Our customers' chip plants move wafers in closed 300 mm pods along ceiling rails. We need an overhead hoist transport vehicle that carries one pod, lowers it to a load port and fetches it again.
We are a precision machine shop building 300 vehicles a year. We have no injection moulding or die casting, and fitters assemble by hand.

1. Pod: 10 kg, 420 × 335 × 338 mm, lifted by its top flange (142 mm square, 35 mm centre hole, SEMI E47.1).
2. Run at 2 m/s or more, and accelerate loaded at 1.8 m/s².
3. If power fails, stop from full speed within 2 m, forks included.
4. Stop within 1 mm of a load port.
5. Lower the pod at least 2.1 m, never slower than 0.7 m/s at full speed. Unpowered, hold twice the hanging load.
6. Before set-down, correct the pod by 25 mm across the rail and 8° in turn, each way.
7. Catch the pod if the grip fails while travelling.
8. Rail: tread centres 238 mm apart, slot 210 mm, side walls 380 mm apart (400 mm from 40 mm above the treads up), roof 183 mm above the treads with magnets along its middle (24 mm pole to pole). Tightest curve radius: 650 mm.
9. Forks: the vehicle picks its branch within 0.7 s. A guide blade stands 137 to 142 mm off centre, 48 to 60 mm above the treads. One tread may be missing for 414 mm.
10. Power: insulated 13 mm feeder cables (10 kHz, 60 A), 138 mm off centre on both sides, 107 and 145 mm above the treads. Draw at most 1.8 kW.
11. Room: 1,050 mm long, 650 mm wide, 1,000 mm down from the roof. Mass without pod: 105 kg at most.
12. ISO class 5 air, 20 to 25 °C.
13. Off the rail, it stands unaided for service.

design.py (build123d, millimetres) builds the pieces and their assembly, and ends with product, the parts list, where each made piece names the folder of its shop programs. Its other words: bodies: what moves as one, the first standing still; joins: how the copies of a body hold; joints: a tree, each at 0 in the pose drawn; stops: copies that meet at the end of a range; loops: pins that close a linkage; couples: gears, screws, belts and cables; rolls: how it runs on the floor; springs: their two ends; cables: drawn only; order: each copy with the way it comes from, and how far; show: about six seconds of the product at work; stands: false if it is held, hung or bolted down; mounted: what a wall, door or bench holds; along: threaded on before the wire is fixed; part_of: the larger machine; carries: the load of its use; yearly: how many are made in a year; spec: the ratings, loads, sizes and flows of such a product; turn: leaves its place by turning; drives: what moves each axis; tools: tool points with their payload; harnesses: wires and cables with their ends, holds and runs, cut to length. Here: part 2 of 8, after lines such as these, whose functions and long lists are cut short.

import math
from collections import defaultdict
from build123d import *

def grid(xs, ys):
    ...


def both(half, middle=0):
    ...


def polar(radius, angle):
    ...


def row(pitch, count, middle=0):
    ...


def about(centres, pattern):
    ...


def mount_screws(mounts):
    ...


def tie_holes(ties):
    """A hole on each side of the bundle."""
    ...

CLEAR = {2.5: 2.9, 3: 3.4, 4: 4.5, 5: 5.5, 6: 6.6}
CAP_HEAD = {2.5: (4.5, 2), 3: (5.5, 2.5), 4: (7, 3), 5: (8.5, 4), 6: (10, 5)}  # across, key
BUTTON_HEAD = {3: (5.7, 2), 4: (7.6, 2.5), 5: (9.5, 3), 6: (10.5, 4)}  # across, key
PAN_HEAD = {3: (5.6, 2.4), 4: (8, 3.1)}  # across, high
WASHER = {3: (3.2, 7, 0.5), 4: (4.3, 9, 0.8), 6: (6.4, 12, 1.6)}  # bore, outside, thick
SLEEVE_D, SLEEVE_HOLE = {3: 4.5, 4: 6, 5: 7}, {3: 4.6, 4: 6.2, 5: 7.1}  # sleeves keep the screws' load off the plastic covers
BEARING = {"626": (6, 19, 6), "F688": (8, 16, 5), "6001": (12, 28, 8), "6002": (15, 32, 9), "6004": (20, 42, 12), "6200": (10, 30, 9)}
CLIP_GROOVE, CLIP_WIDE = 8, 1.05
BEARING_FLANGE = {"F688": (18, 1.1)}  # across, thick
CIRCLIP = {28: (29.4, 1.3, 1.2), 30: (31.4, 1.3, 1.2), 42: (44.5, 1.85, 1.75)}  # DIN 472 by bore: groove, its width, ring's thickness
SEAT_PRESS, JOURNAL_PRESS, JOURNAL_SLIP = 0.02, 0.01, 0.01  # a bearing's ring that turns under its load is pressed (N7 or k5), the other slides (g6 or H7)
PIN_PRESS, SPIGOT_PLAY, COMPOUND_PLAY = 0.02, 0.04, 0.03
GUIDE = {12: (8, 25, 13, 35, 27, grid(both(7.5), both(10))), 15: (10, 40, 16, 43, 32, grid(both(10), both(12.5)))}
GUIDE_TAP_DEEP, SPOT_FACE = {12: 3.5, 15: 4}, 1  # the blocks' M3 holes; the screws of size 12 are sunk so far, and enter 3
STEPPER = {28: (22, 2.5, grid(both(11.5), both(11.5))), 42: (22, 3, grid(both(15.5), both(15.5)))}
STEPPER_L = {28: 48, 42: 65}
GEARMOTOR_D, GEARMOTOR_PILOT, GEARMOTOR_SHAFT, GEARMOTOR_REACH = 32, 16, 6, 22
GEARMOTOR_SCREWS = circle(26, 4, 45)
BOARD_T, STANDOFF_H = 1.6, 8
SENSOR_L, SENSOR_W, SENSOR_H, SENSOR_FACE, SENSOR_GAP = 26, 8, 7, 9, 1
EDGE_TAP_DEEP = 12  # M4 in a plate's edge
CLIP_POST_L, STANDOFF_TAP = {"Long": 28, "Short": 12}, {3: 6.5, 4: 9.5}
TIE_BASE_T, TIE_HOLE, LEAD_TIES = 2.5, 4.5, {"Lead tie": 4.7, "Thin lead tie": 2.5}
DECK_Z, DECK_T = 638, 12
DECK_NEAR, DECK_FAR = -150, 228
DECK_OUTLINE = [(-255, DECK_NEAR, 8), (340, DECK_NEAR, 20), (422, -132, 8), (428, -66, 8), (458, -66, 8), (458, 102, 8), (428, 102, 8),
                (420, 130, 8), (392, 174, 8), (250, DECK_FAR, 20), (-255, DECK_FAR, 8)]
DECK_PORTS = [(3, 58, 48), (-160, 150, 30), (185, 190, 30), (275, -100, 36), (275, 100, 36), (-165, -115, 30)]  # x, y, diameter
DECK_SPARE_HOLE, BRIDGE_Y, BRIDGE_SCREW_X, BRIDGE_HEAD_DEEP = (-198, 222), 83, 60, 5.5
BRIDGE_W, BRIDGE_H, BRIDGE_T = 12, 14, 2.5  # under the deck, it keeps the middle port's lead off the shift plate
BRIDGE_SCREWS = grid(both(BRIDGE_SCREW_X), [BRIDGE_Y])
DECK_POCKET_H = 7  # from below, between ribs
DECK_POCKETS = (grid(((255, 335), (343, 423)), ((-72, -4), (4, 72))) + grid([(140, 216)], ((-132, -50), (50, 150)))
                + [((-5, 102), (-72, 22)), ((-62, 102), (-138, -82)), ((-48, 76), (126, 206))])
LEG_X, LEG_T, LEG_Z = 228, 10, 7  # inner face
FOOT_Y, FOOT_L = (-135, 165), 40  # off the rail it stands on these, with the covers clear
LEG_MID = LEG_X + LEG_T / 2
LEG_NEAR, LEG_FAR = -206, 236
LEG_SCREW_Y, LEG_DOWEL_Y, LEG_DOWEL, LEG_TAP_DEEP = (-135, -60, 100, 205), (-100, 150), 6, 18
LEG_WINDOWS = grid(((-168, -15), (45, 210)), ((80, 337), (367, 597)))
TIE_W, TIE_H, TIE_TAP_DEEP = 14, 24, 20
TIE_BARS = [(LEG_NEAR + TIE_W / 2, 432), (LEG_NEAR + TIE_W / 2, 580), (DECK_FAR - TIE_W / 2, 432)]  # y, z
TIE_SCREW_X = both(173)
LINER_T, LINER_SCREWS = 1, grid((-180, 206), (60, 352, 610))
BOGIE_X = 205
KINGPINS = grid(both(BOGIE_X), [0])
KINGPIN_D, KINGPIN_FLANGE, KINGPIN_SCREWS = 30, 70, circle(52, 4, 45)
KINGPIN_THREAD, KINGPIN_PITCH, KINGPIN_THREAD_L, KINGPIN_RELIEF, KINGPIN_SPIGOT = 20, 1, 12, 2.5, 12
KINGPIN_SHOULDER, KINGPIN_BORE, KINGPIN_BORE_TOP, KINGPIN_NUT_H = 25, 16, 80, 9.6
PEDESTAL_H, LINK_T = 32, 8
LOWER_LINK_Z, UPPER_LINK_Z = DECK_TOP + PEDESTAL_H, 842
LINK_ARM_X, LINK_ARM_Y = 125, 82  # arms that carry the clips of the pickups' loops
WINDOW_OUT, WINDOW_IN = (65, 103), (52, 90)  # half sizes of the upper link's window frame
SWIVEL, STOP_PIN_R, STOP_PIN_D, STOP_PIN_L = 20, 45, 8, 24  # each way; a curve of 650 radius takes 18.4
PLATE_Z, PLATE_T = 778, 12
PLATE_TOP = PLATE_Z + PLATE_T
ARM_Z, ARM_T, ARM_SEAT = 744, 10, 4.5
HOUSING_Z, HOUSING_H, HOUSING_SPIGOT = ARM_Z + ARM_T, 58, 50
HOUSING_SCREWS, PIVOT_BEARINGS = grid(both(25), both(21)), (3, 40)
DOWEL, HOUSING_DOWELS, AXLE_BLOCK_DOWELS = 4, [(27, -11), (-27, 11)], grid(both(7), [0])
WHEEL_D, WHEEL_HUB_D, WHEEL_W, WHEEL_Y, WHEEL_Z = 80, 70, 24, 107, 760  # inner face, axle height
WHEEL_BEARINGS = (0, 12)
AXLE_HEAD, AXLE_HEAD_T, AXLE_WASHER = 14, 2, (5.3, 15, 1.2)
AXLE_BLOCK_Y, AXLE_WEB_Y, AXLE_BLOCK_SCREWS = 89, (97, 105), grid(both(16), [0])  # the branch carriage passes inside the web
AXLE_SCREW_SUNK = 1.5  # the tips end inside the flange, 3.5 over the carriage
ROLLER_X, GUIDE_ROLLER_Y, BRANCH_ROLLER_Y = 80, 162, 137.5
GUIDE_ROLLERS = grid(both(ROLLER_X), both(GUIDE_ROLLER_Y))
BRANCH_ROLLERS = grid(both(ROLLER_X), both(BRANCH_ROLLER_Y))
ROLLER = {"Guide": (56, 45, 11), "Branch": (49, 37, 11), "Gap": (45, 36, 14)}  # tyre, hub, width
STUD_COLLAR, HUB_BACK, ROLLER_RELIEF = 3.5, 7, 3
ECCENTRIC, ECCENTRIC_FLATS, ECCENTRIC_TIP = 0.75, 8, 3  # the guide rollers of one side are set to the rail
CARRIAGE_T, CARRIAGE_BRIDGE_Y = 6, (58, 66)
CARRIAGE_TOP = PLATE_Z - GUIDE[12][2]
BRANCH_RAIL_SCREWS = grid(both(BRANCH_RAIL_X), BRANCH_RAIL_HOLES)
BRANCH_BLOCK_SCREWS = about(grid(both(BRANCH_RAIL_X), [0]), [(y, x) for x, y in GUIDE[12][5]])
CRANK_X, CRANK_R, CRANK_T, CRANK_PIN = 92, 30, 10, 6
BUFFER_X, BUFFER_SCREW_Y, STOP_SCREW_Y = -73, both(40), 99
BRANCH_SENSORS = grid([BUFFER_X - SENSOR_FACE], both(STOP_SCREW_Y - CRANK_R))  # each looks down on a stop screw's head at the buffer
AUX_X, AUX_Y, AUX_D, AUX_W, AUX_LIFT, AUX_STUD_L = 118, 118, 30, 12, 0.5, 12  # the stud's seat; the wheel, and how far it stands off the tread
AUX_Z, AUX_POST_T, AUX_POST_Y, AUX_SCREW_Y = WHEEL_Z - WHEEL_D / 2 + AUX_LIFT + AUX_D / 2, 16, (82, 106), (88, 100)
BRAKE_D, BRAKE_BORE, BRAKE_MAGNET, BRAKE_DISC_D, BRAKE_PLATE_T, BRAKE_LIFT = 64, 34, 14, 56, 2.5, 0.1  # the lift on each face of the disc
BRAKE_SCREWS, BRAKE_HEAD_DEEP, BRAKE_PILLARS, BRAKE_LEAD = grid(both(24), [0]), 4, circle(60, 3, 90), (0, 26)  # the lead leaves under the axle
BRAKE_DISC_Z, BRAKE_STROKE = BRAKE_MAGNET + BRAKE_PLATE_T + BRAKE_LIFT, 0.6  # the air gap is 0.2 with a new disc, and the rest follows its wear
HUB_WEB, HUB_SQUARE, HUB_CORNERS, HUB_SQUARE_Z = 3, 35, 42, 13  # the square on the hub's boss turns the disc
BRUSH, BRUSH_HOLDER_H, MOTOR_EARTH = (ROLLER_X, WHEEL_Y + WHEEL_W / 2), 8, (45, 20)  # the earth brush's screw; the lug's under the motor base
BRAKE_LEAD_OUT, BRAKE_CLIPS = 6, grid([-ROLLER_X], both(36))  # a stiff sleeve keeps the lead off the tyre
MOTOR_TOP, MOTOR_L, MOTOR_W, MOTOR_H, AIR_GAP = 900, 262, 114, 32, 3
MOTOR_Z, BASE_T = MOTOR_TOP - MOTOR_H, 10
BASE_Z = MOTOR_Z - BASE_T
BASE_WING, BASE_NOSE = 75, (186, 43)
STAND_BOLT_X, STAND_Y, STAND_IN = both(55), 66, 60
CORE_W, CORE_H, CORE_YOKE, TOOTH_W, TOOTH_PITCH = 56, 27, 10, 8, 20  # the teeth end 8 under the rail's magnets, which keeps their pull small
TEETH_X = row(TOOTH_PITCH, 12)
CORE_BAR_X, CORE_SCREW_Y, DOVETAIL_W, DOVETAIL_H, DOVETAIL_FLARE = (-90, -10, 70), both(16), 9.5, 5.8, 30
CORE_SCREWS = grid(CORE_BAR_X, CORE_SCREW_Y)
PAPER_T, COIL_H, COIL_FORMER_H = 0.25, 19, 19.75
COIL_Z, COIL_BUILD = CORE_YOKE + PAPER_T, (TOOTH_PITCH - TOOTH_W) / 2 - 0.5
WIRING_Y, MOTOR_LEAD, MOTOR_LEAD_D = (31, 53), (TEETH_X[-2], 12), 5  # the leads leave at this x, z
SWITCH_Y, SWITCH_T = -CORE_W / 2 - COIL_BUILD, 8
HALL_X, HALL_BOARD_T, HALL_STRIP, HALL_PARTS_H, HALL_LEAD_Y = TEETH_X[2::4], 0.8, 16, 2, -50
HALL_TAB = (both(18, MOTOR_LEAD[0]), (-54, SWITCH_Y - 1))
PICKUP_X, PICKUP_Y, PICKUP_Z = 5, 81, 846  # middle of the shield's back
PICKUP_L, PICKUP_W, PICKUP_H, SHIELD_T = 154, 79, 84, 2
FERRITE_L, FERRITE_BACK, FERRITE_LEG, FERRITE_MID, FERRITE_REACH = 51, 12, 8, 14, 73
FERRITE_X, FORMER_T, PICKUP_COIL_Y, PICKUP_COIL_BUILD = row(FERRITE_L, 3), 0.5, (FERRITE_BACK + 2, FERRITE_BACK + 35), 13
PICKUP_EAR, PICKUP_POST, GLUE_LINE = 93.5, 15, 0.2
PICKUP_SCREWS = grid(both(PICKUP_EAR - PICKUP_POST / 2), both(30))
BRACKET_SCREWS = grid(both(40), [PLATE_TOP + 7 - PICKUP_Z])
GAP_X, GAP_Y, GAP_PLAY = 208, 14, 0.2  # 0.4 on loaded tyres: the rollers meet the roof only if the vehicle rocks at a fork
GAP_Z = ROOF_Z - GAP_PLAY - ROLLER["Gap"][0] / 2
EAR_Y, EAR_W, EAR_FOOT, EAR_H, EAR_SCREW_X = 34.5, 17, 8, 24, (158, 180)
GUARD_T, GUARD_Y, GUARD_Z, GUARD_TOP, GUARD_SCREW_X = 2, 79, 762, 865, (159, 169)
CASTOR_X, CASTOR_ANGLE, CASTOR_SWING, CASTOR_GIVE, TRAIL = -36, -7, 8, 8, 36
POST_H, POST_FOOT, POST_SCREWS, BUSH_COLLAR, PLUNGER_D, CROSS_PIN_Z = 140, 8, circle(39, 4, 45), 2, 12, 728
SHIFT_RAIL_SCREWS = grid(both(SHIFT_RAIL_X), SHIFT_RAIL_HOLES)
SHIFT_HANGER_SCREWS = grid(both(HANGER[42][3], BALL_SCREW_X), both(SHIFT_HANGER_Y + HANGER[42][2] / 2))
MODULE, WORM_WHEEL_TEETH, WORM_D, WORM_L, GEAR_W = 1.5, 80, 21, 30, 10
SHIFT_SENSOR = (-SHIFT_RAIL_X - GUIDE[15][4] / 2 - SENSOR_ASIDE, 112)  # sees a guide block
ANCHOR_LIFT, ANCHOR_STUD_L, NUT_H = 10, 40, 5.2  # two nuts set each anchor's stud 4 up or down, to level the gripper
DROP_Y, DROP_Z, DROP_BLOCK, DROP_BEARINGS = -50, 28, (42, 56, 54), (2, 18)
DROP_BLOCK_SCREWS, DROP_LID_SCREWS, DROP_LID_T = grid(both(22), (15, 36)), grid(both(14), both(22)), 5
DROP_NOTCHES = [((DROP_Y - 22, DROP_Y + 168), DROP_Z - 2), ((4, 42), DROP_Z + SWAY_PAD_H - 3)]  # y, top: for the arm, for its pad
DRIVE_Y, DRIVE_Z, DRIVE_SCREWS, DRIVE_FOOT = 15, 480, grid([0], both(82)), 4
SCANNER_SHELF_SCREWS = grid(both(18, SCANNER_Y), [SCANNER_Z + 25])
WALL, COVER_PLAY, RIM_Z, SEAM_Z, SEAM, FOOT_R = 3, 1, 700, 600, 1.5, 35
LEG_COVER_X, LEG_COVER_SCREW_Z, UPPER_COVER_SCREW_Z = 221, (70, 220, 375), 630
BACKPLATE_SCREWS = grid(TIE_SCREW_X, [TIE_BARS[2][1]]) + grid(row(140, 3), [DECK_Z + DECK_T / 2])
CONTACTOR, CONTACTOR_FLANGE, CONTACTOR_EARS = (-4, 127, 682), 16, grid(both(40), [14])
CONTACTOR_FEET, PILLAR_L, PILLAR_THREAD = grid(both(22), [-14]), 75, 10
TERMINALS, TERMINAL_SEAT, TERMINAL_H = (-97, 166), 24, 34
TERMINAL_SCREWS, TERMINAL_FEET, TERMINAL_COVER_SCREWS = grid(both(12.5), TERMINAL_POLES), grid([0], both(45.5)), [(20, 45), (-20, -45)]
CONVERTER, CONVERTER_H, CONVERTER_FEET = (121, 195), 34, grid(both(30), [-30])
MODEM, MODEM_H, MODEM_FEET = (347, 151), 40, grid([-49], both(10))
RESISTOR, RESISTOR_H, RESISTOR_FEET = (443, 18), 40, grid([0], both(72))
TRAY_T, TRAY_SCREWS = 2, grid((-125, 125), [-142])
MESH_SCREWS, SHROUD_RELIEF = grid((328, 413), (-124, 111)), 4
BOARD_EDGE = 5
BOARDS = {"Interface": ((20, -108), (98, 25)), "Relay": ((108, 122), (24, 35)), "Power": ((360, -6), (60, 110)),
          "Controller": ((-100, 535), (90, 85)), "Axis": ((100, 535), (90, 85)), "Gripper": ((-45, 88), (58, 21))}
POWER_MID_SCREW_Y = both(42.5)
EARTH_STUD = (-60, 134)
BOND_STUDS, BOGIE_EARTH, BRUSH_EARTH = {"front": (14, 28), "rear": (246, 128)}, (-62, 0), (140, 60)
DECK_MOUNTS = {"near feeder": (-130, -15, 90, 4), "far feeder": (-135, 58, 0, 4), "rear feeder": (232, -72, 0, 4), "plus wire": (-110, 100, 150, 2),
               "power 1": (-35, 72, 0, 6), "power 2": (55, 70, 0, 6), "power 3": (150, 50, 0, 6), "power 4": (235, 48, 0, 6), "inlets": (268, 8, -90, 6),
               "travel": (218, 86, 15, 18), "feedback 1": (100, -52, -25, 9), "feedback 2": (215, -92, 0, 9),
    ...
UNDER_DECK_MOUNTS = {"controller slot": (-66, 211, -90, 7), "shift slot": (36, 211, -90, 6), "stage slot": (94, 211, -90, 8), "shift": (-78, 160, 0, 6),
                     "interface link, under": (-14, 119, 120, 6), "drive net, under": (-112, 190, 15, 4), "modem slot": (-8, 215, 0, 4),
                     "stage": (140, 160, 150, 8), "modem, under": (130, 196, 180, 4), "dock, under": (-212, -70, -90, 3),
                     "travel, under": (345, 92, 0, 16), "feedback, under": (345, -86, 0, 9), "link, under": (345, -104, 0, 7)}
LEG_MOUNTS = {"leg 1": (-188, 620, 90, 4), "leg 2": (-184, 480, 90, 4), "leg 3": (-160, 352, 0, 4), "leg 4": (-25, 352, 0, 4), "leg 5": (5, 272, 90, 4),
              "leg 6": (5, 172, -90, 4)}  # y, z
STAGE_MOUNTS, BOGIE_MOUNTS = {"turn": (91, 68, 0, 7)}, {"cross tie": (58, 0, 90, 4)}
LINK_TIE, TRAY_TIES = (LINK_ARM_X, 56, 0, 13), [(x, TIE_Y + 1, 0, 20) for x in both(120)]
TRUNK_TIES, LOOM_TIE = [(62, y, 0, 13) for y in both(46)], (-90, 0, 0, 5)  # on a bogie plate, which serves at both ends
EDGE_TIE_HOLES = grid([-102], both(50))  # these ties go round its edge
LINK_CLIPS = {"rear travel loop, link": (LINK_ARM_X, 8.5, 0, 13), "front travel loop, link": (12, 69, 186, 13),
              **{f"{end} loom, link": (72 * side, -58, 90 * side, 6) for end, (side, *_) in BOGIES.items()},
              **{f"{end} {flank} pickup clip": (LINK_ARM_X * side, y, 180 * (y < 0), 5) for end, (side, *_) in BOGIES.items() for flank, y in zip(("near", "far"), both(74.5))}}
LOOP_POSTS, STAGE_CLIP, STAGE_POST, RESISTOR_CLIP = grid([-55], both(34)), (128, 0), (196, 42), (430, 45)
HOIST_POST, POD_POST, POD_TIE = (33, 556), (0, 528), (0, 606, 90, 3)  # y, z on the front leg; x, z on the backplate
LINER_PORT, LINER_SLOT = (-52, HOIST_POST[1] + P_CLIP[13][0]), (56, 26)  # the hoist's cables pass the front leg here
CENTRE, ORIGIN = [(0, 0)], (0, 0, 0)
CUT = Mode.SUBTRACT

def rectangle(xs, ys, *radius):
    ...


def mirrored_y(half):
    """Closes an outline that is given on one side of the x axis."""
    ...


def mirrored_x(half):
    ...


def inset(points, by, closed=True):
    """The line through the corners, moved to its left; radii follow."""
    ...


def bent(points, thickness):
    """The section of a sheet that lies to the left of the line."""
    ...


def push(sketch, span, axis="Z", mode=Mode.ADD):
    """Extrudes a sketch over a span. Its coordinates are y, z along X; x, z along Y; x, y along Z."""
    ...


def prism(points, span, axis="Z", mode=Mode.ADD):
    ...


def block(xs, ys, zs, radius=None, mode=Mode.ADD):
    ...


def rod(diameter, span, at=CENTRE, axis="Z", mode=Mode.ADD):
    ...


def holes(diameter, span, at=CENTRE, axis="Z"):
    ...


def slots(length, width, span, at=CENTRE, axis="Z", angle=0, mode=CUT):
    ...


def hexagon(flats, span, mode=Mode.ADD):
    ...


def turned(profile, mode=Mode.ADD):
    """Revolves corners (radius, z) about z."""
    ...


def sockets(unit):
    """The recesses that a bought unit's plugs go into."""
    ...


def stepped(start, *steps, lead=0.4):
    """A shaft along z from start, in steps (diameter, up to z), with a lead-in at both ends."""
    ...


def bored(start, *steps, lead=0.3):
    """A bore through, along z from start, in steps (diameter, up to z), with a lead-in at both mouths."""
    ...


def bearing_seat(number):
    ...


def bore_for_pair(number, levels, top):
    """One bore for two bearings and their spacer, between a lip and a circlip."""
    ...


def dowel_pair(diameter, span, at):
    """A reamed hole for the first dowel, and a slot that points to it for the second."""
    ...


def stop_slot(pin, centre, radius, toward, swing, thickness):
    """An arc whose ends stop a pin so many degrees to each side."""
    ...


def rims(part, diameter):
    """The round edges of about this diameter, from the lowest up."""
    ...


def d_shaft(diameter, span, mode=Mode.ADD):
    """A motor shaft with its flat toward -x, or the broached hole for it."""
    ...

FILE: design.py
def gear_outline(teeth, backlash, start=0):
    """Involute teeth of 20 degrees, the first centred on the angle start."""
    pitch, pressure = MODULE * teeth / 2, math.radians(20)
    base, root, tip = pitch * math.cos(pressure), pitch - 1.25 * MODULE, pitch + MODULE

    def half_angle(radius):
        roll = math.acos(min(base / radius, 1))
        return math.degrees((math.pi * MODULE / 2 - backlash) / (2 * pitch) + math.tan(pressure) - pressure - math.tan(roll) + roll)

    rise = [polar(r, -half_angle(r)) for r in (root, pitch, tip)]
    fall = [polar(r, half_angle(r)) for r in (tip, pitch, root)]
    with BuildLine(mode=Mode.PRIVATE) as tooth:
        ThreePointArc(*rise)
        Line(rise[-1], fall[0])
        ThreePointArc(*fall)
        Line(fall[-1], polar(root, 360 / teeth - half_angle(root)))
    return Face(Wire([edge.rotate(Axis.Z, start + 360 * k / teeth) for k in range(teeth) for edge in tooth.edges()]))


def sleeve(bore, outside, span):
    with BuildPart() as part:
        rod(outside, span)
        holes(bore, span)
    return part.part


def outer_spacer(number, levels):
    _, outside, width = BEARING[number]
    return sleeve(outside - 4, outside - 0.1, (levels[0] + width, levels[1]))


def board_screws(name, placed=True):
    middle, (x, y) = BOARDS[name]
    return about([middle] if placed else CENTRE, grid(both(x - BOARD_EDGE), both(y - BOARD_EDGE) + POWER_MID_SCREW_Y * (name == "Power")))


def coil_spring(spring, fitted):
    return sleeve(spring["outer"] - 2 * spring["wire"], spring["outer"], (0, fitted))


# ================================================================ standard parts
def make_cap_screw(d, length):
    head, key = CAP_HEAD[d]
    with BuildPart() as part:
        stepped(-length, (d, 0), (head, d), lead=d / 10)
        hexagon(key, (0.45 * d, d), CUT)
    return part.part


def make_button_screw(d, length):
    head, key = BUTTON_HEAD[d]
    high = 0.55 * d
    with BuildPart() as part:
        turned([(0, -length), (d / 2, -length), (d / 2, 0), (head / 2, 0), (head / 2, 0.15 * high), (0.38 * head, 0.75 * high, d / 2), (0.26 * head, high), (0, high)])
        hexagon(key, (0.25 * high, high), CUT)
    return part.part


def make_pan_screw(d, length):
    head, high = PAN_HEAD[d]
    with BuildPart() as part:
        turned([(0, -length), (d / 2, -length), (d / 2, 0), (head / 2, 0), (head / 2, high, 0.55 * high), (0, high)])
        block(both(d / 2), both(d / 8), (high / 3, high), mode=CUT)
        block(both(d / 8), both(d / 2), (high / 3, high), mode=CUT)
    return part.part


def make_set_screw(d, length):
    with BuildPart() as part:
        stepped(-length, (d, 0))
        hexagon(d / 2, (-d / 2, 0), CUT)
    return part.part


def make_washer(d):
    bore, outside, thick = WASHER[d]
    return sleeve(bore, outside, (0, thick))


def make_screw_sleeve(d, length):
    """Under the smaller heads it has a flange of a washer's size."""
    with BuildPart() as part:
        rod(SLEEVE_D[d], (-length, 0))
        if d in WASHER:
            rod(WASHER[d][1], (0, WASHER[d][2]))
        holes(d + 0.3, both(length))
    return part.part


def make_dowel(d, length):
    with BuildPart() as part:
        stepped(0, (d, length), lead=d / 10)
    return part.part


def make_e_clip():
    with BuildPart() as part:
        rod(2 * CLIP_GROOVE, (0, 1))
        holes(CLIP_GROOVE, (0, 1))
        block((0, CLIP_GROOVE), both(3.4), (0, 1), mode=CUT)
    return part.part


def make_circlip(bore):
    groove, _, thick = CIRCLIP[bore]
    through, eyes = (0, thick), grid([bore / 2 - 3], both(4.5))
    with BuildPart() as part:
        rod(groove, through)
        holes(0.88 * bore, through, [(0.5, 0)])
        rod(4.6, through, eyes)
        block((0, groove), both(2.5), through, mode=CUT)
        holes(2, through, eyes)
    return part.part


def make_key(width, length):
    """Lies along z, from its seat at x = 0 outward."""
    with BuildPart() as part:
        slots(length, width, (0, width), axis="X", angle=90, mode=Mode.ADD)
    return part.part


def make_inner_ring(number):
    bore, outside, width = BEARING[number]
    with BuildPart() as part:
        rod(bore + 0.32 * (outside - bore), (0, width))
        bored(0, (bore, width))
    return part.part


def make_outer_ring(number):
    bore, outside, width = BEARING[number]
    with BuildPart() as part:
        stepped(0, (outside, width), lead=0.3)
        if number in BEARING_FLANGE:
            rod(BEARING_FLANGE[number][0], (0, BEARING_FLANGE[number][1]))
        holes(bore + 0.32 * (outside - bore) + 0.1, (0, width))
    return part.part


def make_nut():
    with BuildPart() as part:
        hexagon(10, (0, NUT_H))
        holes(6, (0, NUT_H))
    return part.part


def make_lock_nut():
    with BuildPart() as part:
        hexagon(7, (0, 3.2))
        stepped(0, (6.6, 5), lead=0.5)
        holes(4, (0, 5))
    return part.part


def make_kingpin_locknut():
    """Slotted, with a nylon insert under its rim."""
    bore = KINGPIN_THREAD / 2
    with BuildPart() as part:
        turned([(bore, 0), (14, 0), (16, 1), (16, 6.5), (13.5, 6.5), (13.5, KINGPIN_NUT_H, 1.5), (bore, KINGPIN_NUT_H)])
        with PolarLocations(16, 4):
            Box(4, 4, 2 * KINGPIN_NUT_H, mode=CUT)
    return part.part


def make_standoff(d, length, stud):
    with BuildPart() as part:
        hexagon(CAP_HEAD[d][0], (0, length))
        rod(d, (-stud, 0))
        holes(d, (length - STANDOFF_TAP[d], length))
    return part.part


def make_guide_rail(size, length, screw_x):
    """Lies along x on z = 0; its screw heads bear 4.5 under its top."""
    high = GUIDE[size][0]
    with BuildPart() as part:
        block(both(length / 2), both(size / 2), (0, high))
        holes(2, both(length / 2), grid(both(size / 2), [high - 2.5]), "X")
        holes(3.5, (0, high), grid(screw_x, [0]))
        holes(6, (high - 4.5, high), grid(screw_x, [0]))
    return part.part


def make_guide_block(size):
    rail, _, high, length, width, screws = GUIDE[size]
    with BuildPart() as part:
        block(both(length / 2), both(width / 2), (3, high), 1)
        block(both(length / 2), both(size / 2 + 0.05), (0, rail + 0.05), mode=CUT)
        rod(1.9, both(length / 2), grid(both(size / 2), [rail - 2.5]), "X")
        holes(3, (high - GUIDE_TAP_DEEP[size], high), screws)
    return part.part


def make_stepper(size, name):
    """The flange is at z = 0, the shaft points to +z."""
    pilot, screw, screws = STEPPER[size]
    with BuildPart() as part:
        block(both(size / 2), both(size / 2), (-STEPPER_L[size], 0), 2)
        rod(pilot, (0, 2))
        holes(5.1, (-20, 2))
        holes(screw, (-5, 0), screws)
        sockets(name)
    return part.part


def make_gear_motor_case():
    with BuildPart() as part:
        stepped(-60, (26, -52), (GEARMOTOR_D - 2, -24), (GEARMOTOR_D, 0), (GEARMOTOR_PILOT, 2))
        holes(GEARMOTOR_SHAFT + 0.1, (-12, 2))
        holes(3, (-6, 0), GEARMOTOR_SCREWS)
        sockets("Gear motor case")
    return part.part


def make_gear_motor_shaft():
    with BuildPart() as part:
        rod(GEARMOTOR_SHAFT, (-12, 4))
        d_shaft(GEARMOTOR_SHAFT, (4, GEARMOTOR_REACH))
    return part.part


def make_proximity_sensor():
    with BuildPart() as part:
        block(both(SENSOR_L / 2), both(SENSOR_W / 2), (0, SENSOR_H), 1)
        holes(CLEAR[3], (0, SENSOR_H))
    return part.part


# ================================================================ frame
def make_deck():
    through = (0, DECK_T)
    tapped_m4 = (about([CONTACTOR[:2]], CONTACTOR_FEET) + about([TERMINALS], TERMINAL_FEET) + about([CONVERTER], CONVERTER_FEET)
                 + about([MODEM], MODEM_FEET) + about([RESISTOR], RESISTOR_FEET) + about([(CASTOR_X, 0)], POST_SCREWS) + TRAY_SCREWS
                 + [EARTH_STUD, *BOND_STUDS.values(), STAGE_POST, RESISTOR_CLIP] + mount_screws(DECK_MOUNTS) + mount_screws(UNDER_DECK_MOUNTS))
    tapped_m3 = (SHIFT_RAIL_SCREWS + [SHIFT_SENSOR, DECK_SPARE_HOLE] + MESH_SCREWS
                 + board_screws("Interface") + board_screws("Relay") + board_screws("Power"))
    with BuildPart() as part:
        prism(DECK_OUTLINE, through)
        for xs, ys in DECK_POCKETS:
            block(xs, ys, (0, DECK_POCKET_H), 12, CUT)
        holes(KINGPIN_D, through, KINGPINS)
        for x in both(LEG_MID):
            dowel_pair(LEG_DOWEL, through, grid([x], LEG_DOWEL_Y))
        holes(CLEAR[6], through, about(KINGPINS, KINGPIN_SCREWS) + grid(both(LEG_MID), LEG_SCREW_Y))
        holes(CLEAR[5], through, BRIDGE_SCREWS)
        holes(10, (DECK_T - BRIDGE_HEAD_DEEP, DECK_T), BRIDGE_SCREWS)
        holes(CLEAR[4], through, SHIFT_HANGER_SCREWS)
        holes(4, through, tapped_m4)
        holes(3, through, tapped_m3)
        holes(4, (DECK_FAR - EDGE_TAP_DEEP, DECK_FAR), [(x, z - DECK_Z) for x, z in BACKPLATE_SCREWS if z > DECK_Z], "Y")
        for x, y, diameter in DECK_PORTS:
            holes(diameter, through, [(x, y)])
    return part.part


def make_leg():
    """Stands across x; y and z are the vehicle's."""
    through, corner = both(LEG_T / 2), FOOT_R - WALL + 1
    cover_screws = grid([0], (*LEG_COVER_SCREW_Z, UPPER_COVER_SCREW_Z))
    feet = [point for y in FOOT_Y for near, far in [both(FOOT_L / 2, y)] for point in ((near, LEG_Z, 6.5), (near, 0), (far, 0), (far, LEG_Z, 6.5))]
    with BuildPart() as part:
        prism([(LEG_NEAR, LEG_Z, corner), *feet, (LEG_FAR, LEG_Z, corner), (LEG_FAR, DECK_Z), (LEG_NEAR, DECK_Z)], through, "X")
        for ys, zs in LEG_WINDOWS:
            prism(rectangle(ys, zs, 20), through, "X", CUT)
        prism(rectangle(both(KINGPIN_FLANGE / 2), both(14, DECK_Z), 6.5), through, "X", CUT)
        for ys, top in DROP_NOTCHES:
            prism(rectangle(ys, both(top), 6.5), through, "X", CUT)
        holes(6, (DECK_Z - LEG_TAP_DEEP, DECK_Z), grid([0], LEG_SCREW_Y))
        holes(LEG_DOWEL - PIN_PRESS, (DECK_Z - 2 * LEG_DOWEL, DECK_Z), grid([0], LEG_DOWEL_Y))
        holes(CLEAR[6], through, TIE_BARS, "X")
        holes(5, through, about([(DROP_Y, DROP_Z)], DROP_BLOCK_SCREWS) + about([(DRIVE_Y, DRIVE_Z)], DRIVE_SCREWS), "X")
        holes(4, through, [*LINER_SCREWS, *SCANNER_SHELF_SCREWS, *mount_screws(LEG_MOUNTS), HOIST_POST], "X")
        holes(4, (LEG_NEAR, LEG_NEAR + EDGE_TAP_DEEP), cover_screws, "Y")
        holes(4, (LEG_FAR - EDGE_TAP_DEEP, LEG_FAR), cover_screws, "Y")
    return part.part


def make_leg_liner():
    through = both(LINER_T / 2)
    with BuildPart() as part:
        prism(rectangle((LEG_NEAR + TIE_W + 2, DECK_FAR - TIE_W - 1), (12, DECK_Z - 16), 12), through, "X")
        for ys, top in DROP_NOTCHES:
            prism(rectangle(ys, both(top), 5), through, "X", CUT)
        holes(CLEAR[4], through, [*LINER_SCREWS, HOIST_POST], "X")
        slots(*LINER_SLOT, through, [LINER_PORT], "X")
    return part.part


def make_tie_bar():
    with BuildPart() as part:
        block(both(LEG_X), both(TIE_W / 2), both(TIE_H / 2))
        for end in both(LEG_X):
            holes(6, both(TIE_TAP_DEEP, end), axis="X")
        holes(4, both(TIE_W / 2), grid(TIE_SCREW_X, [0]), "Y")
    return part.part


def make_cable_bridge():
    inner, outer = both(7, BRIDGE_SCREW_X)
    with BuildPart() as part:
        prism(mirrored_x([(outer, -BRIDGE_H), (outer, 0), (inner, 0), (inner, BRIDGE_T - BRIDGE_H, 6.5)]), both(BRIDGE_W / 2), "Y")
        holes(5, (-BRIDGE_H, 0), grid(both(BRIDGE_SCREW_X), [0]))
    return part.part


def make_kingpin():
    """Its flange lies under the deck (z = 0), so that the body hangs on steel and not on screws."""
    shoulder, nut, top = HOUSING_Z + PIVOT_BEARINGS[0] - DECK_Z, HOUSING_Z + HOUSING_H - DECK_Z, UPPER_LINK_Z - DECK_Z
    with BuildPart() as part:
        stepped(-10, (KINGPIN_FLANGE, 0), (KINGPIN_D - SPIGOT_PLAY, shoulder - 15), (KINGPIN_SHOULDER, shoulder),
                (BEARING["6004"][0] - JOURNAL_SLIP, nut - KINGPIN_RELIEF), (KINGPIN_THREAD - 1.6, nut),
                (KINGPIN_THREAD - JOURNAL_SLIP, nut + KINGPIN_THREAD_L), (16, top), (KINGPIN_SPIGOT - 0.1, top + 3))
        chamfer([rims(part, KINGPIN_D)[-1], rims(part, KINGPIN_THREAD)[-1]], 0.8)
        holes(KINGPIN_BORE, (-10, KINGPIN_BORE_TOP))
        holes(6, (-10, 0), KINGPIN_SCREWS)
        holes(6, both(16, top))
    return part.part


def make_kingpin_spacer():
    """Between the inner rings, so that the locknut doesn't load the balls"""
    bore, _, width = BEARING["6004"]
    return sleeve(bore + 0.1, KINGPIN_SHOULDER, (PIVOT_BEARINGS[0] + width, PIVOT_BEARINGS[1]))


def make_kingpin_collar():
    """Reaches through the circlip from the locknut to the upper bearing"""
    bore, _, width = BEARING["6004"]
    return sleeve(bore + 0.1, KINGPIN_SHOULDER, (PIVOT_BEARINGS[1] + width, HOUSING_H))


def make_pedestal():
    with BuildPart() as part:
        stepped(0, (KINGPIN_FLANGE, PEDESTAL_H))
        bored(0, (KINGPIN_D, PEDESTAL_H), lead=0.5)
        holes(CLEAR[6], (0, PEDESTAL_H), KINGPIN_SCREWS)
    return part.part


def make_lower_link():
    through, half = (0, LINK_T), KINGPIN_FLANGE / 2
    inner, outer = both(10, LINK_ARM_X)
    quarter = [(BOGIE_X + half, half, 30), (outer, half, 8), (outer, LINK_ARM_Y, 5), (inner, LINK_ARM_Y, 5), (inner, half, 6.5), (72, 76, 20)]
    with BuildPart() as part:
        prism(mirrored_y(mirrored_x(quarter)), through)
        holes(124, through)
        holes(KINGPIN_D + 0.2, through, KINGPINS)
        holes(CLEAR[6], through, about(KINGPINS, KINGPIN_SCREWS))
        holes(4, through, [(x, y) for x, y, *_ in LINK_CLIPS.values()])
        holes(TIE_HOLE, through, tie_holes([LINK_TIE]))
    return part.part


def make_upper_link():
    through, (x, y) = (0, LINK_T), WINDOW_OUT
    quarter = [(BOGIE_X + 16, 16, 14), (BOGIE_X - STOP_PIN_R, 27, 30), (126, 27, 20), (98, 36, 20), (x, 36, 13), (x, y, 8)]
    with BuildPart() as part:
        prism(mirrored_y(mirrored_x(quarter)), through)
        block(both(WINDOW_IN[0]), both(WINDOW_IN[1]), through, 5, CUT)
        holes(40, through, grid(both(x + 20), [0]))
        holes(CLEAR[6], through, KINGPINS)
        holes(KINGPIN_SPIGOT, (0, 3.5), KINGPINS)
        for centre, toward in zip(KINGPINS, (0, 180)):
            stop_slot(STOP_PIN_D, centre, STOP_PIN_R, toward, SWIVEL, LINK_T)
    return part.part

# ================================================================ bogie
def make_bogie_plate():
    through, side, tongue = (0, PLATE_T), AXLE_WEB_Y[1] - 1, GUARD_Y - GUARD_T
    motor_screws, axle_screws = about([(CRANK_X, 0)], GEARMOTOR_SCREWS), about(grid([0], both(AXLE_BLOCK_Y)), AXLE_BLOCK_SCREWS)
    with BuildPart() as part:
        prism(mirrored_y([(174, tongue), (148, tongue, 4.5), (148, 90), (131, 107), (53, 107), (44, side, 8), (-31, side), (-44, 86, 8), (-108, 86, 6)]), through)
        holes(ROLLER["Branch"][0] + 5, (0, ROLLER_RELIEF), grid(both(ROLLER_X), both(BRANCH_ROLLER_Y - CRANK_R)))
        block((116, 162), both(40), through, 8, CUT)
        holes(DOWEL, through, HOUSING_DOWELS[:1])
        for y in both(AXLE_BLOCK_Y):
            dowel_pair(DOWEL, through, about([(0, y)], AXLE_BLOCK_DOWELS))
        holes(HOUSING_SPIGOT, through)
        holes(GEARMOTOR_PILOT + 0.1, through, [(CRANK_X, 0)])
        holes(CLEAR[3], through, motor_screws)
        holes(6.5, (0, 4), motor_screws)
        holes(CLEAR[4], through, grid([BUFFER_X], BUFFER_SCREW_Y))
        holes(CLEAR[5], through, HOUSING_SCREWS + [(AUX_X, side * y) for side in both(1) for y in AUX_SCREW_Y])
        holes(CLEAR[6], through, axle_screws)
        holes(11, (PLATE_T - AXLE_SCREW_SUNK, PLATE_T), axle_screws)
        holes(6, through, grid(STAND_BOLT_X, both(STAND_Y)))
        holes(3, through, BRANCH_RAIL_SCREWS + BRANCH_SENSORS)
        holes(4, through, [BOGIE_EARTH, BRUSH_EARTH, *LOOP_POSTS, *mount_screws(BOGIE_MOUNTS)])
        holes(TIE_HOLE, through, tie_holes([*TRUNK_TIES, LOOM_TIE]) + EDGE_TIE_HOLES)
        for edge in both(tongue):
            holes(4, both(EDGE_TAP_DEEP, edge), grid(GUARD_SCREW_X, [PLATE_T / 2]), "Y")
    return part.part


def make_pivot_housing():
    square = (0, PLATE_Z - HOUSING_Z)
    with BuildPart() as part:
        block(both(31), both(27), square, 4)
        stepped(0, (HOUSING_SPIGOT - SPIGOT_PLAY, HOUSING_H))
        bore_for_pair("6004", PIVOT_BEARINGS, HOUSING_H)
        holes(5, square, HOUSING_SCREWS)
        holes(DOWEL - PIN_PRESS, square, HOUSING_DOWELS)
    return part.part


def make_pivot_spacer():
    return outer_spacer("6004", PIVOT_BEARINGS)


def make_guide_frame():
    through, (inner, outer), tip = (0, ARM_T), both(16, ROLLER_X), GUIDE_ROLLER_Y + 14
    quarter = [(outer, tip - 8), (outer - 8, tip), (inner + 8, tip), (inner, tip - 8), (inner, 40, 12)]
    with BuildPart() as part:
        prism(mirrored_y(mirrored_x(quarter)), through)
        holes(BEARING["6004"][1] - 6, through)
        holes(CLEAR[5], through, HOUSING_SCREWS)
        dowel_pair(DOWEL, through, HOUSING_DOWELS)
        holes(CLEAR[6], through, GUIDE_ROLLERS)
        holes(15, (ARM_SEAT, ARM_T), GUIDE_ROLLERS)
        holes(4, through, [BRUSH, *BRAKE_CLIPS])
    return part.part


def make_axle_block():
    """An angle: its flange is screwed under the plate, its web holds the brake and the axle. That runs along y through the origin, the wheel is toward +y."""
    top, nose, under = PLATE_Z - WHEEL_Z, WHEEL_Y - AXLE_BLOCK_Y, AXLE_HEAD / 2 + 0.5
    inner, outer = (y - AXLE_BLOCK_Y for y in AXLE_WEB_Y)
    with BuildPart() as part:
        prism(mirrored_x([(15, -19, 4), (30, -6, 4), (30, top)]), (inner, outer), "Y")
        block(both(30), (-8, outer), (under, top))
        rod(BRAKE_BORE - SPIGOT_PLAY, (inner, outer + 1), axis="Y")
        rod(16, (inner, nose), axis="Y")
        holes(BEARING["6001"][0], (inner, nose), axis="Y")
        holes(AXLE_HEAD + 0.5, (inner, inner + AXLE_HEAD_T), axis="Y")
        holes(CLEAR[4], (inner, outer), BRAKE_SCREWS, "Y")
        holes(8, (inner, inner + BRAKE_HEAD_DEEP), BRAKE_SCREWS, "Y")
        holes(6, (under, top), AXLE_BLOCK_SCREWS)
        holes(DOWEL - PIN_PRESS, (under, top), AXLE_BLOCK_DOWELS)
    return part.part


def make_wheel_axle():
    """Pressed through the block's web from inside, up to its head. The screw in its end clamps the bearings' inner rings."""
    (bore, _, width), head = BEARING["6001"], AXLE_WEB_Y[0] - WHEEL_Y
    end = WHEEL_BEARINGS[1] + width - 0.5
    with BuildPart() as part:
        stepped(head, (AXLE_HEAD, head + AXLE_HEAD_T), (bore + PIN_PRESS, -0.5), (bore - JOURNAL_SLIP, end))
        holes(5, (end - 14, end))
    return part.part


def make_axle_washer():
    bore, outside, thick = AXLE_WASHER
    return sleeve(bore, outside, (0, thick))


def make_wheel_spacer():
    return sleeve(12.1, 16, (BEARING["6001"][2], WHEEL_BEARINGS[1]))


def wheel_hub_blank():
    (_, outside, width), seat = BEARING["6001"], bearing_seat("6001")
    with BuildPart() as part:
        rod(WHEEL_HUB_D, (0, WHEEL_W))
        bored(0, (seat, width), (outside - 4, WHEEL_BEARINGS[1]), (seat, WHEEL_W))
    return part.part


def hub_square(play=0):
    with BuildSketch() as sketch:
        Circle((HUB_CORNERS + play) / 2)
        Rectangle(HUB_SQUARE + play, HUB_SQUARE + play, mode=Mode.INTERSECT)
    return sketch.sketch


def make_wheel_hub():
    """A cup over the brake, open toward the axle block."""
    blank, floor = wheel_hub_blank(), WHEEL_W - HUB_WEB
    with BuildPart() as room:
        rod(BRAKE_D + 2, (0, floor))
        holes(BRAKE_BORE - 1, (0, floor))
        push(hub_square(), (HUB_SQUARE_Z, floor), mode=CUT)
    with BuildPart() as part:
        add(blank)
        add(room.part, mode=CUT)
    return part.part


def tyre(outside, hub, span, edge):
    with BuildPart() as part:
        turned([(hub / 2, span[0]), (outside / 2, span[0], edge), (outside / 2, span[1], edge), (hub / 2, span[1])])
    return part.part


def make_wheel_tyre():
    return tyre(WHEEL_D, WHEEL_HUB_D, (0, WHEEL_W), 3)


def make_roller_tyre(kind):
    outside, hub, width = ROLLER[kind]
    return tyre(outside, hub, both(width / 2), 3)


def roller_bore(back, front):
    """The bearing goes in from the back, up to a lip; a circlip follows it."""
    (_, outside, width), seat = BEARING["6200"], bearing_seat("6200")
    groove, wide, _ = CIRCLIP[outside]
    bored(back, (seat, -width / 2 - wide), (groove, -width / 2), (seat, width / 2), (outside - 2, front))


def make_roller_hub(kind):
    _, hub, width = ROLLER[kind]
    with BuildPart() as part:
        rod(hub, (-HUB_BACK, width / 2))
        roller_bore(-HUB_BACK, width / 2)
    return part.part


def stud(tip=0, offset=0):
    bore, _, width = BEARING["6200"]
    groove = STUD_COLLAR + width
    top = groove + 2.5 + tip
    stepped(0, (15, STUD_COLLAR), (bore - JOURNAL_SLIP, groove), (CLIP_GROOVE, groove + CLIP_WIDE), (bore - 0.1, top))
    holes(6, (0, 11 - offset if offset else top), [(offset, 0)])


def make_roller_stud():
    with BuildPart() as part:
        stud()
    return part.part


def make_eccentric_stud():
    """Turned by its flats about its screw, which then clamps it."""
    with BuildPart() as part:
        stud(ECCENTRIC_TIP, ECCENTRIC)
        end = part.part.bounding_box().max.Z
        for side in both(1):
            block(both(ECCENTRIC_FLATS), (side * ECCENTRIC_FLATS / 2, side * ECCENTRIC_FLATS), (end - ECCENTRIC_TIP, end), mode=CUT)
    return part.part


def make_branch_carriage():
    """Its top is z = 0. The crank's pin runs in the slot of its tongue."""
    through, (inner, outer), tip = (-CARRIAGE_T, 0), both(15, ROLLER_X), BRANCH_ROLLER_Y + 14
    bar = [(outer, tip, 10), (inner, tip, 10), (inner, CARRIAGE_BRIDGE_Y[1], 6.5)]
    with BuildPart() as part:
        prism(mirrored_y([(CRANK_X + CRANK_R + 10, 12, 6), (outer, 12, 6.5), *mirrored_x(bar)]), through)
        block(both(33), both(CARRIAGE_BRIDGE_Y[0]), through, 6.5, CUT)
        slots(CRANK_R + CRANK_PIN + 2, CRANK_PIN + 0.1, through, [(CRANK_X + CRANK_R / 2, 0)])
        holes(CLEAR[3], through, BRANCH_BLOCK_SCREWS)
        holes(6.5, (-CARRIAGE_T, SPOT_FACE - CARRIAGE_T), BRANCH_BLOCK_SCREWS)
        holes(CLEAR[6], through, BRANCH_ROLLERS)
        holes(5, through, grid([BUFFER_X], both(STOP_SCREW_Y)))
    return part.part


def make_branch_crank():
    through = (0, CRANK_T)
    with BuildPart() as part:
        prism(mirrored_y([(CRANK_R + 7, 6, 5), (-8.5, 10, 5)]), through)
        holes(GEARMOTOR_SHAFT, through)
        holes(CRANK_PIN - PIN_PRESS, through, [(CRANK_R, 0)])
        holes(4, (-9, 0), [(0, CRANK_T / 2)], "X")
    return part.part


def make_branch_buffer():
    """The heads of the carriage's stop screws meet its ends."""
    high = PLATE_Z - CARRIAGE_TOP - 1
    with BuildPart() as part:
        block(both(6), both(STOP_SCREW_Y - CRANK_R - CAP_HEAD[5][0] / 2), (-high, 0))
        holes(4, (-high, 0), grid([0], BUFFER_SCREW_Y))
    return part.part


def make_wheel_brake_case():
    """The ring magnet with its springs, and the end plate on three pillars. z = 0 lies on the axle block."""
    plate = BRAKE_DISC_Z + BRAKE_PLATE_T + BRAKE_LIFT
    with BuildPart() as part:
        rod(BRAKE_D, (0, BRAKE_MAGNET))
        rod(3, (BRAKE_MAGNET, plate), BRAKE_PILLARS)
        rod(5, (-BRAKE_LEAD_OUT, 0), [BRAKE_LEAD])
        rod(BRAKE_D, (plate, plate + BRAKE_PLATE_T))
        holes(BRAKE_BORE, (0, BRAKE_MAGNET))
        holes(HUB_CORNERS + 2, (plate, plate + BRAKE_PLATE_T))
        holes(4, (0, 8), BRAKE_SCREWS)
    return part.part


def make_wheel_brake_armature():
    """Drawn lifted. When the current fails, 130 N of the springs squeeze the disc between it and the end plate."""
    through = (BRAKE_MAGNET, BRAKE_MAGNET + BRAKE_PLATE_T)
    with BuildPart() as part:
        rod(BRAKE_D - 2, through)
        holes(HUB_CORNERS + 2, through)
        holes(3.1, through, BRAKE_PILLARS)
    return part.part


def make_wheel_brake_disc():
    """Floats on the hub's square."""
    through = (BRAKE_DISC_Z, BRAKE_DISC_Z + BRAKE_PLATE_T)
    with BuildPart() as part:
        rod(BRAKE_DISC_D, through)
        push(hub_square(0.1), through, mode=CUT)
    return part.part


def make_auxiliary_wheel_post():
    """Hangs under the bogie plate (z = 0); y is the bogie's."""
    (inner, outer), axle, foot = AUX_POST_Y, AUX_Z - PLATE_Z, AUX_Y - AUX_STUD_L - 2
    with BuildPart() as part:
        prism([(inner, 0), (inner, -16), (foot, axle + 8, 6.5), (foot, axle - 8), (AUX_Y, axle - 8), (AUX_Y, axle + 10), (outer, -16, 6.5), (outer, 0)], both(AUX_POST_T / 2), "X")
        holes(5, (-12, 0), grid([0], AUX_SCREW_Y))
        holes(6, (foot, AUX_Y), [(0, axle)], "Y")
    return part.part


def make_auxiliary_wheel_stud():
    with BuildPart() as part:
        stepped(-AUX_STUD_L, (6, 0), (12, AUX_W + 1))
        hexagon(4, (AUX_W - 3, AUX_W + 1), CUT)
    return part.part


def make_auxiliary_wheel():
    return tyre(AUX_D, 12.1, (1, AUX_W + 1), 1)


def make_earth_brush():
    """Hangs under the guide frame (z = 0); its fibres trail on the earthed rail's tread."""
    with BuildPart() as part:
        block((-6, 14), both(7), (-BRUSH_HOLDER_H, 0), 1)
        block((8, 12), both(6), (WHEEL_Z - WHEEL_D / 2 - ARM_Z, 0))
        holes(CLEAR[4], (-BRUSH_HOLDER_H, 0))
    return part.part


def make_motor_stand():
    high, ys = BASE_Z - PLATE_TOP, (STAND_IN - STAND_Y, BASE_WING - STAND_Y)
    bracket_screws = [(x + side * PICKUP_X, z + PICKUP_Z - PLATE_TOP) for x, z in BRACKET_SCREWS for side in both(1)]
    with BuildPart() as part:
        block(both(65), ys, (0, high))
        prism(rectangle(both(44), (18, high - 12), 8), ys, "Y", CUT)
        holes(CLEAR[6], (0, high), grid(STAND_BOLT_X, [0]))
        holes(5, ys, bracket_screws, "Y")
    return part.part


def make_nose_guard():
    """z = 0 is the line of its screws."""
    level = PLATE_Z + PLATE_T / 2
    bottom, top, cheek, nose = GUARD_Z - level, GUARD_TOP - level, 175, 237
    with BuildPart() as part:
        prism(bent(mirrored_y([(153, -GUARD_Y), (200, -GUARD_Y, 2 * GUARD_T), (nose, -42, 2 * GUARD_T)]), GUARD_T), (bottom, top))
        block((0, cheek), both(GUARD_Y), (20, top), mode=CUT)
        holes(CLEAR[4], both(GUARD_Y), grid(GUARD_SCREW_X, [0]), "Y")
        holes(7, (nose - GUARD_T, nose), grid(row(12, 5), row(11, 8, (bottom + top) / 2)), "X")
    return part.part


# ================================================================ linear motor
def make_motor_base():
    through, (nose, neck), end, side = (0, BASE_T), BASE_NOSE, MOTOR_L / 2, MOTOR_W / 2
    with BuildPart() as part:
        prism(mirrored_y([(nose, neck), (end, neck, 4), *mirrored_x([(end, side), (86, side, 4), (70, BASE_WING)])]), through)
        holes(CLEAR[6], through, grid(STAND_BOLT_X, both(STAND_Y)))
        holes(6, through, grid(EAR_SCREW_X, both(EAR_Y)))
        holes(CLEAR[5], through, CORE_SCREWS)
        holes(10, (0, 5.5), CORE_SCREWS)
        holes(STOP_PIN_D - PIN_PRESS, through, [(-STOP_PIN_R, 0)])
        holes(4, through, [MOTOR_EARTH])
    return part.part


def comb(mode=Mode.ADD):
    block(both(TEETH_X[-1] + TOOTH_PITCH / 2), both(CORE_W / 2), (0, CORE_YOKE), mode=mode)
    with Locations(*[(x, 0, CORE_H / 2) for x in TEETH_X]):
        Box(TOOTH_W, CORE_W, CORE_H, mode=mode)


def dovetail(low, high):
    return mirrored_x([(DOVETAIL_W / 2 + z * math.tan(math.radians(DOVETAIL_FLARE)), z) for z in (low, high)])


def make_motor_core():
    """A comb of laminations, stacked along y."""
    with BuildPart() as part:
        comb()
        for x in CORE_BAR_X:
            prism([(x + u, z, 0.5) for u, z in dovetail(-1, DOVETAIL_H + 0.8)], both(CORE_W / 2), "Y", CUT)
    return part.part


def make_core_bar():
    """Its screws draw it down on the dovetail's flanks, and the core on the base."""
    with BuildPart() as part:
        prism(dovetail(0.3, DOVETAIL_H), both(CORE_W / 2), "Y")
        holes(5, (0, DOVETAIL_H), grid([0], CORE_SCREW_Y))
    return part.part


def make_slot_liner():
    """Insulates the coils from the yoke."""
    with BuildPart() as part:
        block(both(TEETH_X[-1] + TOOTH_PITCH / 2 + 3), (SWITCH_Y, WIRING_Y[0]), (0, PAPER_T))
        with Locations(*grid(TEETH_X, [0])):
            Box(TOOTH_W, CORE_W, 1, mode=CUT)
    return part.part


def round_tooth(build, high, mode=Mode.ADD):
    block(both(TOOTH_W / 2 + build), both(CORE_W / 2 + build), (0, high), build, mode)


def make_coil_former():
    with BuildPart() as part:
        round_tooth(PAPER_T, COIL_FORMER_H)
        round_tooth(0, COIL_FORMER_H, CUT)
    return part.part


def make_motor_coil():
    with BuildPart() as part:
        round_tooth(COIL_BUILD, COIL_H)
        round_tooth(PAPER_T, COIL_H, CUT)
    return part.part


def make_motor_wiring_board():
    """Lies under the coils' ends, and joins them to three phases in star."""
    with BuildPart() as part:
        block(both(TEETH_X[-1] + 12), WIRING_Y, (0, BOARD_T), 2)
    return part.part


def make_motor_hall_board():
    """Lies on the coil formers' rims, its switches hanging inside them. The tab reaches out to the thermal switch's lead."""
    ((left, right), (edge, _)), half, end = HALL_TAB, HALL_STRIP / 2, HALL_X[0] - TOOTH_W
    with BuildPart() as part:
        prism([(end, -half, 2), (left, -half, 2), (left, edge, 2), (right, edge, 2), (right, half, 2), (end, half, 2)], (0, HALL_BOARD_T))
    return part.part


def loaded_hall_board():
    """With the room that its parts take in the resin"""
    board, under = make_motor_hall_board(), (-HALL_PARTS_H, 0)
    with BuildPart() as part:
        add(board)
        prism(inset(rectangle(*HALL_TAB), 1), under)
        for x in HALL_X:
            block(both(TOOTH_W / 2 - 1, x), both(HALL_STRIP / 2 - 1), under)
    return part.part


def make_thermal_switch():
    """Its face y = 0 lies on a coil's end."""
    with BuildPart() as part:
        prism(rectangle(both(8), both(5), 2), (-SWITCH_T, 0), "Y")
    return part.part


POTTED = {"Slot liner": (make_slot_liner, [Pos(0, 0, CORE_YOKE)]),
          "Coil former": (make_coil_former, [Pos(x, 0, COIL_Z) for x in TEETH_X]),
          "Motor coil": (make_motor_coil, [Pos(x, 0, COIL_Z) for x in TEETH_X]),
          "Motor wiring board": (make_motor_wiring_board, [Pos(0, 0, COIL_Z - BOARD_T)]),
          "Motor hall board": (loaded_hall_board, [Pos(0, 0, COIL_Z + COIL_FORMER_H)]),
          "Thermal switch": (make_thermal_switch, [Pos(MOTOR_LEAD[0], SWITCH_Y, MOTOR_LEAD[1])])}


def make_motor_potting():
    inside = [(make(), places) for make, places in POTTED.values()]
    with BuildPart() as part:
        block(both(MOTOR_L / 2), both(MOTOR_W / 2), (0, MOTOR_H), 1.5)
        fillet(part.edges().group_by(Axis.Z)[-1], 1)
        comb(CUT)
        for piece, places in inside:
            with Locations(*places):
                add(piece, mode=CUT)
        holes(MOTOR_LEAD_D, (WIRING_Y[1], MOTOR_W), [MOTOR_LEAD], "Y")
        holes(MOTOR_LEAD_D, (-MOTOR_W, SWITCH_Y - SWITCH_T), [MOTOR_LEAD], "Y")
        holes(3, (MOTOR_LEAD[1], COIL_Z + COIL_FORMER_H), [(MOTOR_LEAD[0], HALL_LEAD_Y)])
    return part.part


def make_roller_ear():
    """x = 0 is the gap rollers' axle, z = 0 its sole."""
    heel, axle = EAR_SCREW_X[0] - GAP_X - 11, GAP_Z - MOTOR_Z
    with BuildPart() as part:
        prism([(heel, 0), (11, 0), (11, EAR_H), (-11, EAR_H), (-11, EAR_FOOT, 8), (heel, EAR_FOOT)], both(EAR_W / 2), "Y")
        holes(BEARING["6200"][0], both(EAR_W / 2), [(0, axle)], "Y")
        holes(4, (axle, EAR_H))
        holes(CLEAR[6], (0, EAR_FOOT), [(x - GAP_X, 0) for x in EAR_SCREW_X])
    return part.part


def make_gap_axle():
    with BuildPart() as part:
        stepped(-EAR_Y - EAR_W / 2, (BEARING["6200"][0] - JOURNAL_SLIP, EAR_Y + EAR_W / 2))
    return part.part


def make_gap_middle_spacer():
    half = GAP_Y - BEARING["6200"][2] / 2
    with BuildPart() as part:
        stepped(-half, (15, 3 - half), (22, half - 3), (15, half))
        holes(10.1, both(half))
    return part.part


def make_gap_side_spacer():
    return sleeve(10.1, 15, (0, EAR_Y - EAR_W / 2 - GAP_Y - BEARING["6200"][2] / 2))


# ================================================================ pickup: y runs outward from the shield's back
def make_pickup_bracket():
    inner, foot, top, ys = PICKUP_EAR - PICKUP_POST, PLATE_TOP - PICKUP_Z, PICKUP_H / 2 - 3, (BASE_WING - PICKUP_Y, 0)
    with BuildPart() as part:
        prism(mirrored_x([(PICKUP_EAR, foot), (PICKUP_EAR, top), (inner, top), (inner, foot + 18, 6.5)]), ys, "Y")
        holes(6, ys, PICKUP_SCREWS, "Y")
        holes(CLEAR[5], ys, BRACKET_SCREWS, "Y")
    return part.part


def make_pickup_shield():
    half, top = PICKUP_L / 2, PICKUP_H / 2
    with BuildPart() as part:
        prism(bent(mirrored_y([(PICKUP_W, top), (0, top, 2 * SHIELD_T)]), SHIELD_T), both(half), "X")
        for end in both(half):
            block(both(4, end), (0, FERRITE_BACK), both(top), mode=CUT)
        block(both(PICKUP_EAR), (0, SHIELD_T), both(top - 5))
        holes(CLEAR[6], (0, SHIELD_T), PICKUP_SCREWS, "Y")
        holes(CLEAR[4], (0, SHIELD_T), grid(FERRITE_X, [0]), "Y")
    return part.part


def make_pickup_ferrite():
    """An E block. The rail's two feeder cables pass through its gaps, outside the coil and 57 from the shield's back."""
    top = PICKUP_H / 2 - SHIELD_T - GLUE_LINE
    half = [(FERRITE_REACH, FERRITE_MID / 2), (FERRITE_BACK, FERRITE_MID / 2, 1), (FERRITE_BACK, top - FERRITE_LEG, 1),
            (PICKUP_W - 1, top - FERRITE_LEG), (PICKUP_W - 1, top), (SHIELD_T, top, 2.5)]
    with BuildPart() as part:
        prism(mirrored_y(half), both(FERRITE_L / 2), "X")
        holes(5, (0, FERRITE_REACH), axis="Y")
    return part.part
